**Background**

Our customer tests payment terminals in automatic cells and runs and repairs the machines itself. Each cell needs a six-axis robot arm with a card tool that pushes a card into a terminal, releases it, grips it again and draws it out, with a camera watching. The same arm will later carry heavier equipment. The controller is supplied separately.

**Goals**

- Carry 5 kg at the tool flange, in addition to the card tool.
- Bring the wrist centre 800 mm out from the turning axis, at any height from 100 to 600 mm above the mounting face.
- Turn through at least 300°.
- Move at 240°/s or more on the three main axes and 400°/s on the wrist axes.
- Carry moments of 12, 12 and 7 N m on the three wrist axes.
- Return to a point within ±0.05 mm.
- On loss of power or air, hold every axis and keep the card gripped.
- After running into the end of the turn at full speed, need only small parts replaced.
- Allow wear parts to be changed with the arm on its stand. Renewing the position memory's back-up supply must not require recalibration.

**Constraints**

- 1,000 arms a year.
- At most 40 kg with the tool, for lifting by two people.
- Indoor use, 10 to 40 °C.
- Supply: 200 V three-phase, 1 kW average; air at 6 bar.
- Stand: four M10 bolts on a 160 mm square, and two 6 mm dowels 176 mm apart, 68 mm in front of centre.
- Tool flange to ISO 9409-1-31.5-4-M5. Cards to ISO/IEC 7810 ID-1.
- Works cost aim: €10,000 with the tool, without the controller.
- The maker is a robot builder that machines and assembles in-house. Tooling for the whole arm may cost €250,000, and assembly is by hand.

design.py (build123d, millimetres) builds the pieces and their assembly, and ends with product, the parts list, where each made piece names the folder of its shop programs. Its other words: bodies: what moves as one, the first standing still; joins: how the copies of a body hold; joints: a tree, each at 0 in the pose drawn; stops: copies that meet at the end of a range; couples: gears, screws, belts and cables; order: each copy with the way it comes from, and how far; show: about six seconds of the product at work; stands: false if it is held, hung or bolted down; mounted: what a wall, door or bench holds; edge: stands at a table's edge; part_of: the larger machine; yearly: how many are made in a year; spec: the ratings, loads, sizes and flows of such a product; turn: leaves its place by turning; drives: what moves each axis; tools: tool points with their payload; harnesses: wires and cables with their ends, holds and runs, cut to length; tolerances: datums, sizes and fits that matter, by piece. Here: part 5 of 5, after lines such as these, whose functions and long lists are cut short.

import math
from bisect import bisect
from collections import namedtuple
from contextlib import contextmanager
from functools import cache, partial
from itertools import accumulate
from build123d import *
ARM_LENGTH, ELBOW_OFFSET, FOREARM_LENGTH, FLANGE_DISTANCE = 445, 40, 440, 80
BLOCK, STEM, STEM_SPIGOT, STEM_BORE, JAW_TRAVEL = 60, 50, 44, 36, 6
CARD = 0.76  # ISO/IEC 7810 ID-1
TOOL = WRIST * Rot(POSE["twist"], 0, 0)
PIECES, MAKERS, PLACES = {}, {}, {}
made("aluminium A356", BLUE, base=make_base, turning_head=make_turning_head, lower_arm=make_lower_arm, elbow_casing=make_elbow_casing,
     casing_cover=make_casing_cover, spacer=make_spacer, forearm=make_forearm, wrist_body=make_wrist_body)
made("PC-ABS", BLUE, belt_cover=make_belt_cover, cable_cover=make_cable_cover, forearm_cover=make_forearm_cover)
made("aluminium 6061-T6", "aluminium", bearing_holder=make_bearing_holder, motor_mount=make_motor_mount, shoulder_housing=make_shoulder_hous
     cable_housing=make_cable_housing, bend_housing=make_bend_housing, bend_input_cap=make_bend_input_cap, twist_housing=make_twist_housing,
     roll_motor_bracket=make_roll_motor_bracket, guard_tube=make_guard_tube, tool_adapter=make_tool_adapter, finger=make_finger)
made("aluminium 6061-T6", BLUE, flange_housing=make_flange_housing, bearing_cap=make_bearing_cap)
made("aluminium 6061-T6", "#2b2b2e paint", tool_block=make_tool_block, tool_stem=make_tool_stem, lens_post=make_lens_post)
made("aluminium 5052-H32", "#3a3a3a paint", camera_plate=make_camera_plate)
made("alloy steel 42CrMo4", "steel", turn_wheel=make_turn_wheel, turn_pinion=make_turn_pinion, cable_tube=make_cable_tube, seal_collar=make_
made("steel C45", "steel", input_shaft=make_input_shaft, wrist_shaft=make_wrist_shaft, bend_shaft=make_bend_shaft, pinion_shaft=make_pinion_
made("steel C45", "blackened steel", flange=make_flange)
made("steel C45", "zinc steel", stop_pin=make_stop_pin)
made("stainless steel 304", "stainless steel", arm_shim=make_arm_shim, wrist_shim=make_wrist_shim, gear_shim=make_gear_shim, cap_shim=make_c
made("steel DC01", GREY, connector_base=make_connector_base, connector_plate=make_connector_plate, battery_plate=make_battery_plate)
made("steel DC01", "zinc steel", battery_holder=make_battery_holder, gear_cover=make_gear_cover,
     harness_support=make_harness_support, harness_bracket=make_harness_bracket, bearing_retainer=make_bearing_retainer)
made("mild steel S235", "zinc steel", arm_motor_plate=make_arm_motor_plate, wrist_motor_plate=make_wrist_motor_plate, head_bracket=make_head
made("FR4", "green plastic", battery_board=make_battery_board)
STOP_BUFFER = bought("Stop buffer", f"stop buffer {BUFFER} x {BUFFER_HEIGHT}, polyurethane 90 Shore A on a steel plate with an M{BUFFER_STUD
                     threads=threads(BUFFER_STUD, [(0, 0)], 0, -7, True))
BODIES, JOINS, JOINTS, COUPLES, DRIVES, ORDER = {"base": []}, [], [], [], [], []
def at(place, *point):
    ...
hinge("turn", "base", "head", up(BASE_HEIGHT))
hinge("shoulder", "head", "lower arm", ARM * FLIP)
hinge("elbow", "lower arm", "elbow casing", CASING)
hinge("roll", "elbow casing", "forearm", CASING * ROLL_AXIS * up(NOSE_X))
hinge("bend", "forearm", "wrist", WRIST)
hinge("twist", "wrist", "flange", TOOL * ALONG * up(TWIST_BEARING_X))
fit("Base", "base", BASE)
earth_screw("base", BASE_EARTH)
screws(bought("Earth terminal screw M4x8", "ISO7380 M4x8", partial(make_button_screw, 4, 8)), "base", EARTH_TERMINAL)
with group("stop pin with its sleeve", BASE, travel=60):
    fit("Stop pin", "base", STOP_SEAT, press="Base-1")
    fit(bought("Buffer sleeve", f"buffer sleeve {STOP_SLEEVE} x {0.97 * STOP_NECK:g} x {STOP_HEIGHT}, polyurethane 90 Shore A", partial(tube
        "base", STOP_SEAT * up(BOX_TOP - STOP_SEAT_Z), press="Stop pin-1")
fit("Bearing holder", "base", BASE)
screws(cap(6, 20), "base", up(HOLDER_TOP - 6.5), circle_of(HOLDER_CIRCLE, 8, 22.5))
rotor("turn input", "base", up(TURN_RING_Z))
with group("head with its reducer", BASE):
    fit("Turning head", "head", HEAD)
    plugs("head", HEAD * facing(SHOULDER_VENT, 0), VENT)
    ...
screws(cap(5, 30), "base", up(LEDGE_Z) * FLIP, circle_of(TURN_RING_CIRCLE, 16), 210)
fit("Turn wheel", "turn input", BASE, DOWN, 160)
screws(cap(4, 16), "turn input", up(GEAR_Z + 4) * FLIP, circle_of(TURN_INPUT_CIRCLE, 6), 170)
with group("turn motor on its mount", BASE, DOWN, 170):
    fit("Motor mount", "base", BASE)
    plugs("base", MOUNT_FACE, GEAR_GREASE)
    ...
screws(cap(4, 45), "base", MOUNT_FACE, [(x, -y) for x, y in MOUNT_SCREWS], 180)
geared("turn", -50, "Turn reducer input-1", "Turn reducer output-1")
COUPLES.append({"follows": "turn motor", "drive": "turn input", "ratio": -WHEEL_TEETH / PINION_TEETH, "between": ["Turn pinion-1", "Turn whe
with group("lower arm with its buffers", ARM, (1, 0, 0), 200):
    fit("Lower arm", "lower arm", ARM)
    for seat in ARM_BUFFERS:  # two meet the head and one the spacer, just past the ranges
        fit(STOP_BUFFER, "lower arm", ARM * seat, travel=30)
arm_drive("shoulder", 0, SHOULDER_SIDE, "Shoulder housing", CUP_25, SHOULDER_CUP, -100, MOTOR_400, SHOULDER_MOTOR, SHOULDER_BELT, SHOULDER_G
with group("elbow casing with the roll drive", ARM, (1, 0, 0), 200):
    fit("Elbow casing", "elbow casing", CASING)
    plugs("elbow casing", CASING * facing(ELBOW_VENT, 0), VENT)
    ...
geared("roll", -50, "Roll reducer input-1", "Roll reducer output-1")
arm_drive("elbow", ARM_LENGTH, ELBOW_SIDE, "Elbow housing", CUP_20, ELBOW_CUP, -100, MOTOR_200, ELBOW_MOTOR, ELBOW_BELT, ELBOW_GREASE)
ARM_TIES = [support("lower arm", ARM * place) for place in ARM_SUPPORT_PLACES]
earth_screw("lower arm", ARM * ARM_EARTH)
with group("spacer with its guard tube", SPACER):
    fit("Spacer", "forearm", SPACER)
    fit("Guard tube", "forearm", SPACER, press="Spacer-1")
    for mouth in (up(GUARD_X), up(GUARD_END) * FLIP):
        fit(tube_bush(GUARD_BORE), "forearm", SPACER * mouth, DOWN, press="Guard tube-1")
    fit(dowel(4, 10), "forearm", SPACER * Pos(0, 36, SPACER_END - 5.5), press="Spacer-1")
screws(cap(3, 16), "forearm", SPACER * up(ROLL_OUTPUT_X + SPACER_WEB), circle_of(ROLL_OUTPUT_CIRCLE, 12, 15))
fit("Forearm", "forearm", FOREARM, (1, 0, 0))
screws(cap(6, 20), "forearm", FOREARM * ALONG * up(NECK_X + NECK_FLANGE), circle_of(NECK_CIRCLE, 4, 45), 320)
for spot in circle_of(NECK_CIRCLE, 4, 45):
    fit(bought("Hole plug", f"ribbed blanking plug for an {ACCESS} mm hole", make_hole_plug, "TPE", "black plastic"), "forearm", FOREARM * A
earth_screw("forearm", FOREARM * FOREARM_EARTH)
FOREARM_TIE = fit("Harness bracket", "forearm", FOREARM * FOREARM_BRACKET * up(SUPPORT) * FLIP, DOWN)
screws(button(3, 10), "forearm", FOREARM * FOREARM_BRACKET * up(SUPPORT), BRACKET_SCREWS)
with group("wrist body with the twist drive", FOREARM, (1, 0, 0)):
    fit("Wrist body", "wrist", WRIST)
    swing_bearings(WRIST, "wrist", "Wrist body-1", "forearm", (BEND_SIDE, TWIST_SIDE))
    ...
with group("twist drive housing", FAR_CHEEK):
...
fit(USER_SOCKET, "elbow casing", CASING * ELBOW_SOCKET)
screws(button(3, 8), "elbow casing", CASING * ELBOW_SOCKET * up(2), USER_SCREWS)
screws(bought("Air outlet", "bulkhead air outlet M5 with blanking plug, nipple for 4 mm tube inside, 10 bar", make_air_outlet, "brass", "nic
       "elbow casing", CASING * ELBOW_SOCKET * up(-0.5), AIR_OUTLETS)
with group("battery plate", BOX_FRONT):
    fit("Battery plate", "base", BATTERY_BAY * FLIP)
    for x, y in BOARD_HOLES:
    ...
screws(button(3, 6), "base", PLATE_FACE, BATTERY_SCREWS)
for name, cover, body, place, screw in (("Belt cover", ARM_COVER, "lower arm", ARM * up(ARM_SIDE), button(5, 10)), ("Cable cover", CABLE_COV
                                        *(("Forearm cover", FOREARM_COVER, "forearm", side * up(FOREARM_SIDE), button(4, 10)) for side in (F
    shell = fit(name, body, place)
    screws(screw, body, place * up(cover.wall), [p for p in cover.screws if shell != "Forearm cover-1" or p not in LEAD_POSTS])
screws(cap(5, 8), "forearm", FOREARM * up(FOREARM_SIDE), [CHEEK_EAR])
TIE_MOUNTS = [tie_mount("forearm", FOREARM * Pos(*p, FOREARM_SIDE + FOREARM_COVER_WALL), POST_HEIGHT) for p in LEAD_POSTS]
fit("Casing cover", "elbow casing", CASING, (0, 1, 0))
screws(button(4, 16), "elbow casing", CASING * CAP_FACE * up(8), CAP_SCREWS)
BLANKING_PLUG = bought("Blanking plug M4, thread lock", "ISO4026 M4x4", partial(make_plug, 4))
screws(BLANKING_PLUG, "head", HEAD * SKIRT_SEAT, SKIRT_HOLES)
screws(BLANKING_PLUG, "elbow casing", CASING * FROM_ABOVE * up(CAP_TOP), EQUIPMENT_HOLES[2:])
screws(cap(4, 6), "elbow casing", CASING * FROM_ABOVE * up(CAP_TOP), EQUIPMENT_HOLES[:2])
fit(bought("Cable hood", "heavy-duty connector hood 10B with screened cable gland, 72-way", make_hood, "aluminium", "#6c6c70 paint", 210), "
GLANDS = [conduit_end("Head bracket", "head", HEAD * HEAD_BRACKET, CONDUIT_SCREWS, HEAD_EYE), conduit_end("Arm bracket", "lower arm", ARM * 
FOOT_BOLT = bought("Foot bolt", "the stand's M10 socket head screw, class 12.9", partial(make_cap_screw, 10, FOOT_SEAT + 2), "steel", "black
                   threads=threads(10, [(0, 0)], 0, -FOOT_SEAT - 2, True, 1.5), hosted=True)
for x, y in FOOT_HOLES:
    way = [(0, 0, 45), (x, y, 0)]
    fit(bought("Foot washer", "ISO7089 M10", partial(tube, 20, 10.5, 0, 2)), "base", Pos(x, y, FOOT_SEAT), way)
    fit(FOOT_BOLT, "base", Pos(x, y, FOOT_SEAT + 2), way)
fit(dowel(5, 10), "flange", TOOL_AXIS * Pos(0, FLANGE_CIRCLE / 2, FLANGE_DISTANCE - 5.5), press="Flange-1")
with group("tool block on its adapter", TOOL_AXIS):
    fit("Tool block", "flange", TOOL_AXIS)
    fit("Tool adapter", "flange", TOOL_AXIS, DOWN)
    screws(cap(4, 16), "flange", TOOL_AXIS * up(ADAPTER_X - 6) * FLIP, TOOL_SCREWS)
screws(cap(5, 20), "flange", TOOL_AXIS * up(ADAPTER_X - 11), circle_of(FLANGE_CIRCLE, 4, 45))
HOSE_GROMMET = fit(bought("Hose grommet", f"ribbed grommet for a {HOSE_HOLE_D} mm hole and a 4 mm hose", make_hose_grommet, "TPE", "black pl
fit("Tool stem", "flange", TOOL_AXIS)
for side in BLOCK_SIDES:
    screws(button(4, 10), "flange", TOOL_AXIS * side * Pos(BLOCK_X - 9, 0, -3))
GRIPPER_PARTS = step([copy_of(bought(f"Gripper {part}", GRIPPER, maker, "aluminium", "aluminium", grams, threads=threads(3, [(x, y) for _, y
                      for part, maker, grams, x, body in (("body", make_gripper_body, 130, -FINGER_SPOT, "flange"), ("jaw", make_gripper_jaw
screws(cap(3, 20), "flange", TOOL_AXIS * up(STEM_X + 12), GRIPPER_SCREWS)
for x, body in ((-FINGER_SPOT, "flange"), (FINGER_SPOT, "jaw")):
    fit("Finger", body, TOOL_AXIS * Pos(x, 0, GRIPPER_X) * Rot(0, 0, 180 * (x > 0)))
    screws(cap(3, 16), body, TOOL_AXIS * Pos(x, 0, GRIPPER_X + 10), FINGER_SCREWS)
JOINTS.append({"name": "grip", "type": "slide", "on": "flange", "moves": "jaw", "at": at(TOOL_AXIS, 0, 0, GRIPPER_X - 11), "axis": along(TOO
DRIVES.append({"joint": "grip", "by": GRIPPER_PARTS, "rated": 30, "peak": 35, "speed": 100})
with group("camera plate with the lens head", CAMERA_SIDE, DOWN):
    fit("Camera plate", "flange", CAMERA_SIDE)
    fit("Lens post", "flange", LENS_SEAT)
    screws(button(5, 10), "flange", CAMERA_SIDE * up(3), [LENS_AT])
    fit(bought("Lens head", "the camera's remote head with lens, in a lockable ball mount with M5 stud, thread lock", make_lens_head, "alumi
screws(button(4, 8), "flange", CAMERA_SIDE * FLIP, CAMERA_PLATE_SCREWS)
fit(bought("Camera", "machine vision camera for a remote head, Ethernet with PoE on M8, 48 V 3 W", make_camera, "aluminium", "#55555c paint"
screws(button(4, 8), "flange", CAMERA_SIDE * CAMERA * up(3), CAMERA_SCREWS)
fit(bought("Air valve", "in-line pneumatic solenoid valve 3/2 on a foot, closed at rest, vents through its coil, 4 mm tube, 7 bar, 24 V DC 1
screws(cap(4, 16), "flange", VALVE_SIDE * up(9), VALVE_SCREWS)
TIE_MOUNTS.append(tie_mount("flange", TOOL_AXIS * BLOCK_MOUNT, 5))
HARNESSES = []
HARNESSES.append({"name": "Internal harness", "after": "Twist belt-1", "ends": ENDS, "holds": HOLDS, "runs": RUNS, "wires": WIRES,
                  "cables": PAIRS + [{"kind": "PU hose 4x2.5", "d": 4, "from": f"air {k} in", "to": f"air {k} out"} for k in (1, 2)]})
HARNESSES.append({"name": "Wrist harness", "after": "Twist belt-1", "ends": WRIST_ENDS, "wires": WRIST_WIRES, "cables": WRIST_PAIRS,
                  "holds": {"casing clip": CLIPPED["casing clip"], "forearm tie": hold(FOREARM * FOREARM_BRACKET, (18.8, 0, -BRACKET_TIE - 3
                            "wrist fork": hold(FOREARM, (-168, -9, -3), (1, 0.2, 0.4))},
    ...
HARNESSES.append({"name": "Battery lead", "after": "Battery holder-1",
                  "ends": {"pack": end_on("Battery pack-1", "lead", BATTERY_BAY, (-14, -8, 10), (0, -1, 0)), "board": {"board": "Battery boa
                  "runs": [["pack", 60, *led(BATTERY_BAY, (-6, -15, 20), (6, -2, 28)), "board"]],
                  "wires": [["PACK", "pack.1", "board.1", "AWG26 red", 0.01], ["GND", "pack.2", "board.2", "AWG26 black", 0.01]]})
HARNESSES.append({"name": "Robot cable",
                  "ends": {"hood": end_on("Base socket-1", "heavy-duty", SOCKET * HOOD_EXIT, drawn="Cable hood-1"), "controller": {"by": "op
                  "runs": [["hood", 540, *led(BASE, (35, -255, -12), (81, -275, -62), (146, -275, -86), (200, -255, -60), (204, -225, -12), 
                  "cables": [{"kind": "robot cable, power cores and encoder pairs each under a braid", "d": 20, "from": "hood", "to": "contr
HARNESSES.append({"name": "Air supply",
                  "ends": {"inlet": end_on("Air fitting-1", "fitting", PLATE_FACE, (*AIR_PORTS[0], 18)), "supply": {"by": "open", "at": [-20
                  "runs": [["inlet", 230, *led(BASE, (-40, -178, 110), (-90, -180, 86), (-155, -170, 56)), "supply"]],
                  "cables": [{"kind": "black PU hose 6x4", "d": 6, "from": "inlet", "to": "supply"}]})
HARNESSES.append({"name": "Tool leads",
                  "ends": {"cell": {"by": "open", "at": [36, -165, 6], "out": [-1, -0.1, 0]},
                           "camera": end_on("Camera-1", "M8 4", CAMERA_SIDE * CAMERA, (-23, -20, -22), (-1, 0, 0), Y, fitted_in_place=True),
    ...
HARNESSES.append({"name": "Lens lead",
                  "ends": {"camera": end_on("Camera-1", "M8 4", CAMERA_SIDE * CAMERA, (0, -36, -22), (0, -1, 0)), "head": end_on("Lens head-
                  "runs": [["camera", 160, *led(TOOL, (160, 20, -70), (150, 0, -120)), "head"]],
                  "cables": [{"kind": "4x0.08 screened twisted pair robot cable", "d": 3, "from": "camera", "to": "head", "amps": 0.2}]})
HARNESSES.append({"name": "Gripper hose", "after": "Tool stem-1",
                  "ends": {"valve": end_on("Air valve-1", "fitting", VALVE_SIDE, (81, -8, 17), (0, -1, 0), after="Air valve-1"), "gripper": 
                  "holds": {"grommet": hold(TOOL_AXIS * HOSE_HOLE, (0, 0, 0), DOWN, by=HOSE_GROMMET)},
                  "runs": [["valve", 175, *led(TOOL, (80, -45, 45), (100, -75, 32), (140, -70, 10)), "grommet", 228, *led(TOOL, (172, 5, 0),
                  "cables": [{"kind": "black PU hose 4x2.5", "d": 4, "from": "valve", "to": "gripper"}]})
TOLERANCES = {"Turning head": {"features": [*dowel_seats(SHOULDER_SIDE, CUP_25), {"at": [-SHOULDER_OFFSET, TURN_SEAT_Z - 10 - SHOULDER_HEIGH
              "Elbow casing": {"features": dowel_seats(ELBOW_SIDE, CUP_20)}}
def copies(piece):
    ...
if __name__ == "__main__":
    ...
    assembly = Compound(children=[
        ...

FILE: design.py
        *copies("Pulley 5M 18 teeth, hub 24"),  # Pulley 5M 18 teeth, hub 24
        *copies("Button screw M4x12, nylon patch"),  # Button screw M4x12, nylon patch
        *copies("Pulley 5M 26 teeth, hub 14"),  # Pulley 5M 26 teeth, hub 14
        *copies("Shoulder belt"),  # Shoulder belt
        *copies("Elbow casing"),  # Elbow casing
        *copies("Harness bracket"),  # Harness bracket
        *copies("Button screw M3x8, nylon patch"),  # Button screw M3x8, nylon patch
        *copies("Hardened dowel 3x12"),  # Hardened dowel 3x12
        *copies("Friction shim 20"),  # Friction shim 20
        *copies("Reducer 20 by 100 flexspline"),  # Reducer 20 by 100 flexspline
        *copies("Roll reducer housing"),  # Roll reducer housing
        *copies("Roll reducer output"),  # Roll reducer output
        *copies("Roll reducer input"),  # Roll reducer input
        *copies("Bearing 30x42x7 outer ring"),  # Bearing 30x42x7 outer ring
        *copies("Bearing 30x42x7 inner ring"),  # Bearing 30x42x7 inner ring
        *copies("Roll pulley"),  # Roll pulley
        *copies("Button screw M3x16, nylon patch"),  # Button screw M3x16, nylon patch
        *copies("Cap screw M3x16, thread lock"),  # Cap screw M3x16, thread lock
        *copies("Roll belt"),  # Roll belt
        *copies("Roll motor bracket"),  # Roll motor bracket
        *copies("Servo motor 80 W"),  # Servo motor 80 W
        *copies("Servo rotor 80 W"),  # Servo rotor 80 W
        *copies("Pulley 3M 24 teeth, hub 11"),  # Pulley 3M 24 teeth, hub 11
        *copies("Motor shim"),  # Motor shim
        *copies("Cap screw M3x20, thread lock"),  # Cap screw M3x20, thread lock
        *copies("Elbow housing"),  # Elbow housing
        *copies("Reducer 20 by 100 wave generator"),  # Reducer 20 by 100 wave generator
        *copies("Reducer 20 by 100 circular spline"),  # Reducer 20 by 100 circular spline
        *copies("Servo motor 200 W"),  # Servo motor 200 W
        *copies("Servo rotor 200 W"),  # Servo rotor 200 W
        *copies("Pulley 5M 22 teeth, hub 24"),  # Pulley 5M 22 teeth, hub 24
        *copies("Pulley 5M 28 teeth, hub 14"),  # Pulley 5M 28 teeth, hub 14
        *copies("Elbow belt"),  # Elbow belt
        *copies("Harness support"),  # Harness support
        *copies("Spacer"),  # Spacer
        *copies("Guard tube"),  # Guard tube
        *copies("Tube bush 14"),  # Tube bush 14
        *copies("Dowel 4x10"),  # Dowel 4x10
        *copies("Forearm"),  # Forearm
        *copies("Hole plug"),  # Hole plug
        *copies("Button screw M3x10, nylon patch"),  # Button screw M3x10, nylon patch
        *copies("Wrist body"),  # Wrist body
        *copies("Shaft seal 56x66x5"),  # Shaft seal 56x66x5
        *copies("Bearing 45x58x7 outer ring"),  # Bearing 45x58x7 outer ring
        *copies("Bearing 45x58x7 inner ring"),  # Bearing 45x58x7 inner ring
        *copies("Pinion shaft"),  # Pinion shaft
        *copies("Bearing 17x26x5 outer ring"),  # Bearing 17x26x5 outer ring
        *copies("Bearing 17x26x5 inner ring"),  # Bearing 17x26x5 inner ring
        *copies("Gear shim"),  # Gear shim
        *copies("Bevel pinion"),  # Bevel pinion
        *copies("Bearing retainer"),  # Bearing retainer
        *copies("Button screw M3x6, nylon patch"),  # Button screw M3x6, nylon patch
        *copies("Reducer 17 by 50 wave generator"),  # Reducer 17 by 50 wave generator
        *copies("Flange housing"),  # Flange housing
        *copies("Bearing 25x41x8 outer ring"),  # Bearing 25x41x8 outer ring
        *copies("Bearing 25x41x8 inner ring"),  # Bearing 25x41x8 inner ring
        *copies("Cap shim"),  # Cap shim
        *copies("Bearing cap"),  # Bearing cap
        *copies("Shaft seal 40x46x4"),  # Shaft seal 40x46x4
        *copies("Flange"),  # Flange
        *copies("Clamp ring"),  # Clamp ring
        *copies("Reducer 17 by 50 flexspline"),  # Reducer 17 by 50 flexspline
        *copies("Cap screw M3x12, thread lock"),  # Cap screw M3x12, thread lock
        *copies("Reducer 17 by 50 circular spline"),  # Reducer 17 by 50 circular spline
        *copies("Cap screw M3x30, thread lock"),  # Cap screw M3x30, thread lock
        *copies("Twist housing"),  # Twist housing
        *copies("Wrist shim"),  # Wrist shim
        *copies("Grease plug M5, thread lock"),  # Grease plug M5, thread lock
        *copies("Bearing 17x30x7 outer ring"),  # Bearing 17x30x7 outer ring
        *copies("Bearing 17x30x7 inner ring"),  # Bearing 17x30x7 inner ring
        *copies("Bore circlip"),  # Bore circlip
        *copies("Shaft seal 20x30x4"),  # Shaft seal 20x30x4
        *copies("Wrist shaft"),  # Wrist shaft
        *copies("Seal collar"),  # Seal collar
        *copies("Bevel wheel"),  # Bevel wheel
        *copies("Reducer 14 by 80 flexspline"),  # Reducer 14 by 80 flexspline
        *copies("Bend housing"),  # Bend housing
        *copies("Reducer 14 by 80 circular spline"),  # Reducer 14 by 80 circular spline
        *copies("Bend input cap"),  # Bend input cap
        *copies("Bearing 10x19x5 outer ring"),  # Bearing 10x19x5 outer ring
        *copies("Bearing 10x19x5 inner ring"),  # Bearing 10x19x5 inner ring
        *copies("Bend shaft"),  # Bend shaft
        *copies("Reducer 14 by 80 wave generator"),  # Reducer 14 by 80 wave generator
        *copies("Wrist motor plate"),  # Wrist motor plate
        *copies("Pulley 3M 16 teeth, hub 11"),  # Pulley 3M 16 teeth, hub 11
        *copies("Cap screw M3x8, thread lock"),  # Cap screw M3x8, thread lock
        *copies("Pulley 3M 16 teeth, hub 12"),  # Pulley 3M 16 teeth, hub 12
        *copies("Bend belt"),  # Bend belt
        *copies("Pulley 3M 15 teeth, hub 11"),  # Pulley 3M 15 teeth, hub 11
        *copies("Pulley 3M 24 teeth, hub 12"),  # Pulley 3M 24 teeth, hub 12
        *copies("Twist belt"),  # Twist belt
        *copies("P-clip 13 band"),  # P-clip 13 band
        *copies("P-clip 13 lining"),  # P-clip 13 lining
        *copies("Cap screw M5x8, thread lock"),  # Cap screw M5x8, thread lock
        *copies("P-clip 7 band"),  # P-clip 7 band
        *copies("P-clip 7 lining"),  # P-clip 7 lining
        *copies("Connector base"),  # Connector base
        *copies("Button screw M4x10, nylon patch"),  # Button screw M4x10, nylon patch
        *copies("Connector plate"),  # Connector plate
        *copies("Base socket"),  # Base socket
        *copies("Button screw M4x8, nylon patch"),  # Button screw M4x8, nylon patch
        *copies("User socket"),  # User socket
        *copies("Air fitting"),  # Air fitting
        *copies("Air outlet"),  # Air outlet
        *copies("Battery plate"),  # Battery plate
        *copies("Standoff"),  # Standoff
        *copies("Battery board"),  # Battery board
        *copies("Foam pad"),  # Foam pad
        *copies("Battery pack"),  # Battery pack
        *copies("Battery holder"),  # Battery holder
        *copies("Button screw M3x4, nylon patch"),  # Button screw M3x4, nylon patch
        *copies("Belt cover"),  # Belt cover
        *copies("Button screw M5x10, nylon patch"),  # Button screw M5x10, nylon patch
        *copies("Cable cover"),  # Cable cover
        *copies("Forearm cover"),  # Forearm cover
        *copies("Tie mount 15 high"),  # Tie mount 15 high
        *copies("Casing cover"),  # Casing cover
        *copies("Button screw M4x16, nylon patch"),  # Button screw M4x16, nylon patch
        *copies("Blanking plug M4, thread lock"),  # Blanking plug M4, thread lock
        *copies("Cap screw M4x6, thread lock"),  # Cap screw M4x6, thread lock
        *copies("Cable hood"),  # Cable hood
        *copies("Head bracket"),  # Head bracket
        *copies("Conduit gland"),  # Conduit gland
        *copies("Gland nut"),  # Gland nut
        *copies("Arm bracket"),  # Arm bracket
        *copies("Foot washer"),  # Foot washer
        *copies("Foot bolt"),  # Foot bolt
        *copies("Dowel 5x10"),  # Dowel 5x10
        *copies("Tool block"),  # Tool block
        *copies("Tool adapter"),  # Tool adapter
        *copies("Cap screw M5x20, thread lock"),  # Cap screw M5x20, thread lock
        *copies("Hose grommet"),  # Hose grommet
        *copies("Tool stem"),  # Tool stem
        *copies("Gripper body"),  # Gripper body
        *copies("Gripper jaw"),  # Gripper jaw
        *copies("Finger"),  # Finger
        *copies("Camera plate"),  # Camera plate
        *copies("Lens post"),  # Lens post
        *copies("Lens head"),  # Lens head
        *copies("Camera"),  # Camera
        *copies("Air valve"),  # Air valve
        *copies("Tie mount 5 high"),  # Tie mount 5 high
    ])

product = {
    "name": "Six-axis industrial robot arm, 5 kg, long reach, with card tool",
    "yearly": 1000,
    "pieces": {name: PIECES[name] for name in PLACES},
    "bodies": BODIES,
    "joins": JOINS,
    "joints": JOINTS,
    "couples": COUPLES,
    "drives": DRIVES,
    "stops": [{"joint": "grip", "at": 0, "between": GRIPPER_PARTS}, {"joint": "grip", "at": JAW_TRAVEL, "between": ["Finger-2", "Finger-1"]}],
    "tools": [{"on": "Flange-1", "at": at(TOOL, FLANGE_DISTANCE, 0, 0), "payload_kg": 5}],
    "harnesses": HARNESSES,
    "tolerances": TOLERANCES,
    "order": ORDER,
    "show": [{"move": {"grip": JAW_TRAVEL - CARD}, "seconds": 0.3},
             {"move": {"turn": 65, "shoulder": 28, "elbow": -27, "roll": 33, "bend": 88, "twist": 60}, "seconds": 1.6},
             {"move": {"shoulder": 39, "elbow": -13, "bend": 85}, "seconds": 0.7},
             {"move": {"grip": 0}, "seconds": 0.3},
             {"move": {"grip": JAW_TRAVEL - CARD}, "seconds": 0.3},
             {"move": {"shoulder": 28, "elbow": -27, "bend": 88}, "seconds": 0.6},
             {"move": {"turn": -25, "shoulder": 33, "elbow": -10, "roll": 55, "bend": -5, "twist": -40}, "seconds": 1.5},
             {"move": {"turn": 0, "shoulder": 0, "elbow": 0, "roll": 0, "bend": 0, "twist": 0, "grip": 0}, "seconds": 1.2}],
    "stands": False,
    "mounted": ["Base-1"],
    "part_of": "test cell for payment terminals",
    "edge": [0, -1, 200],
    "spec": {"grams": 30500, "volts": 200, "watts": 1000},  # 29 kg of arm and an estimated 1.5 kg of tool
}
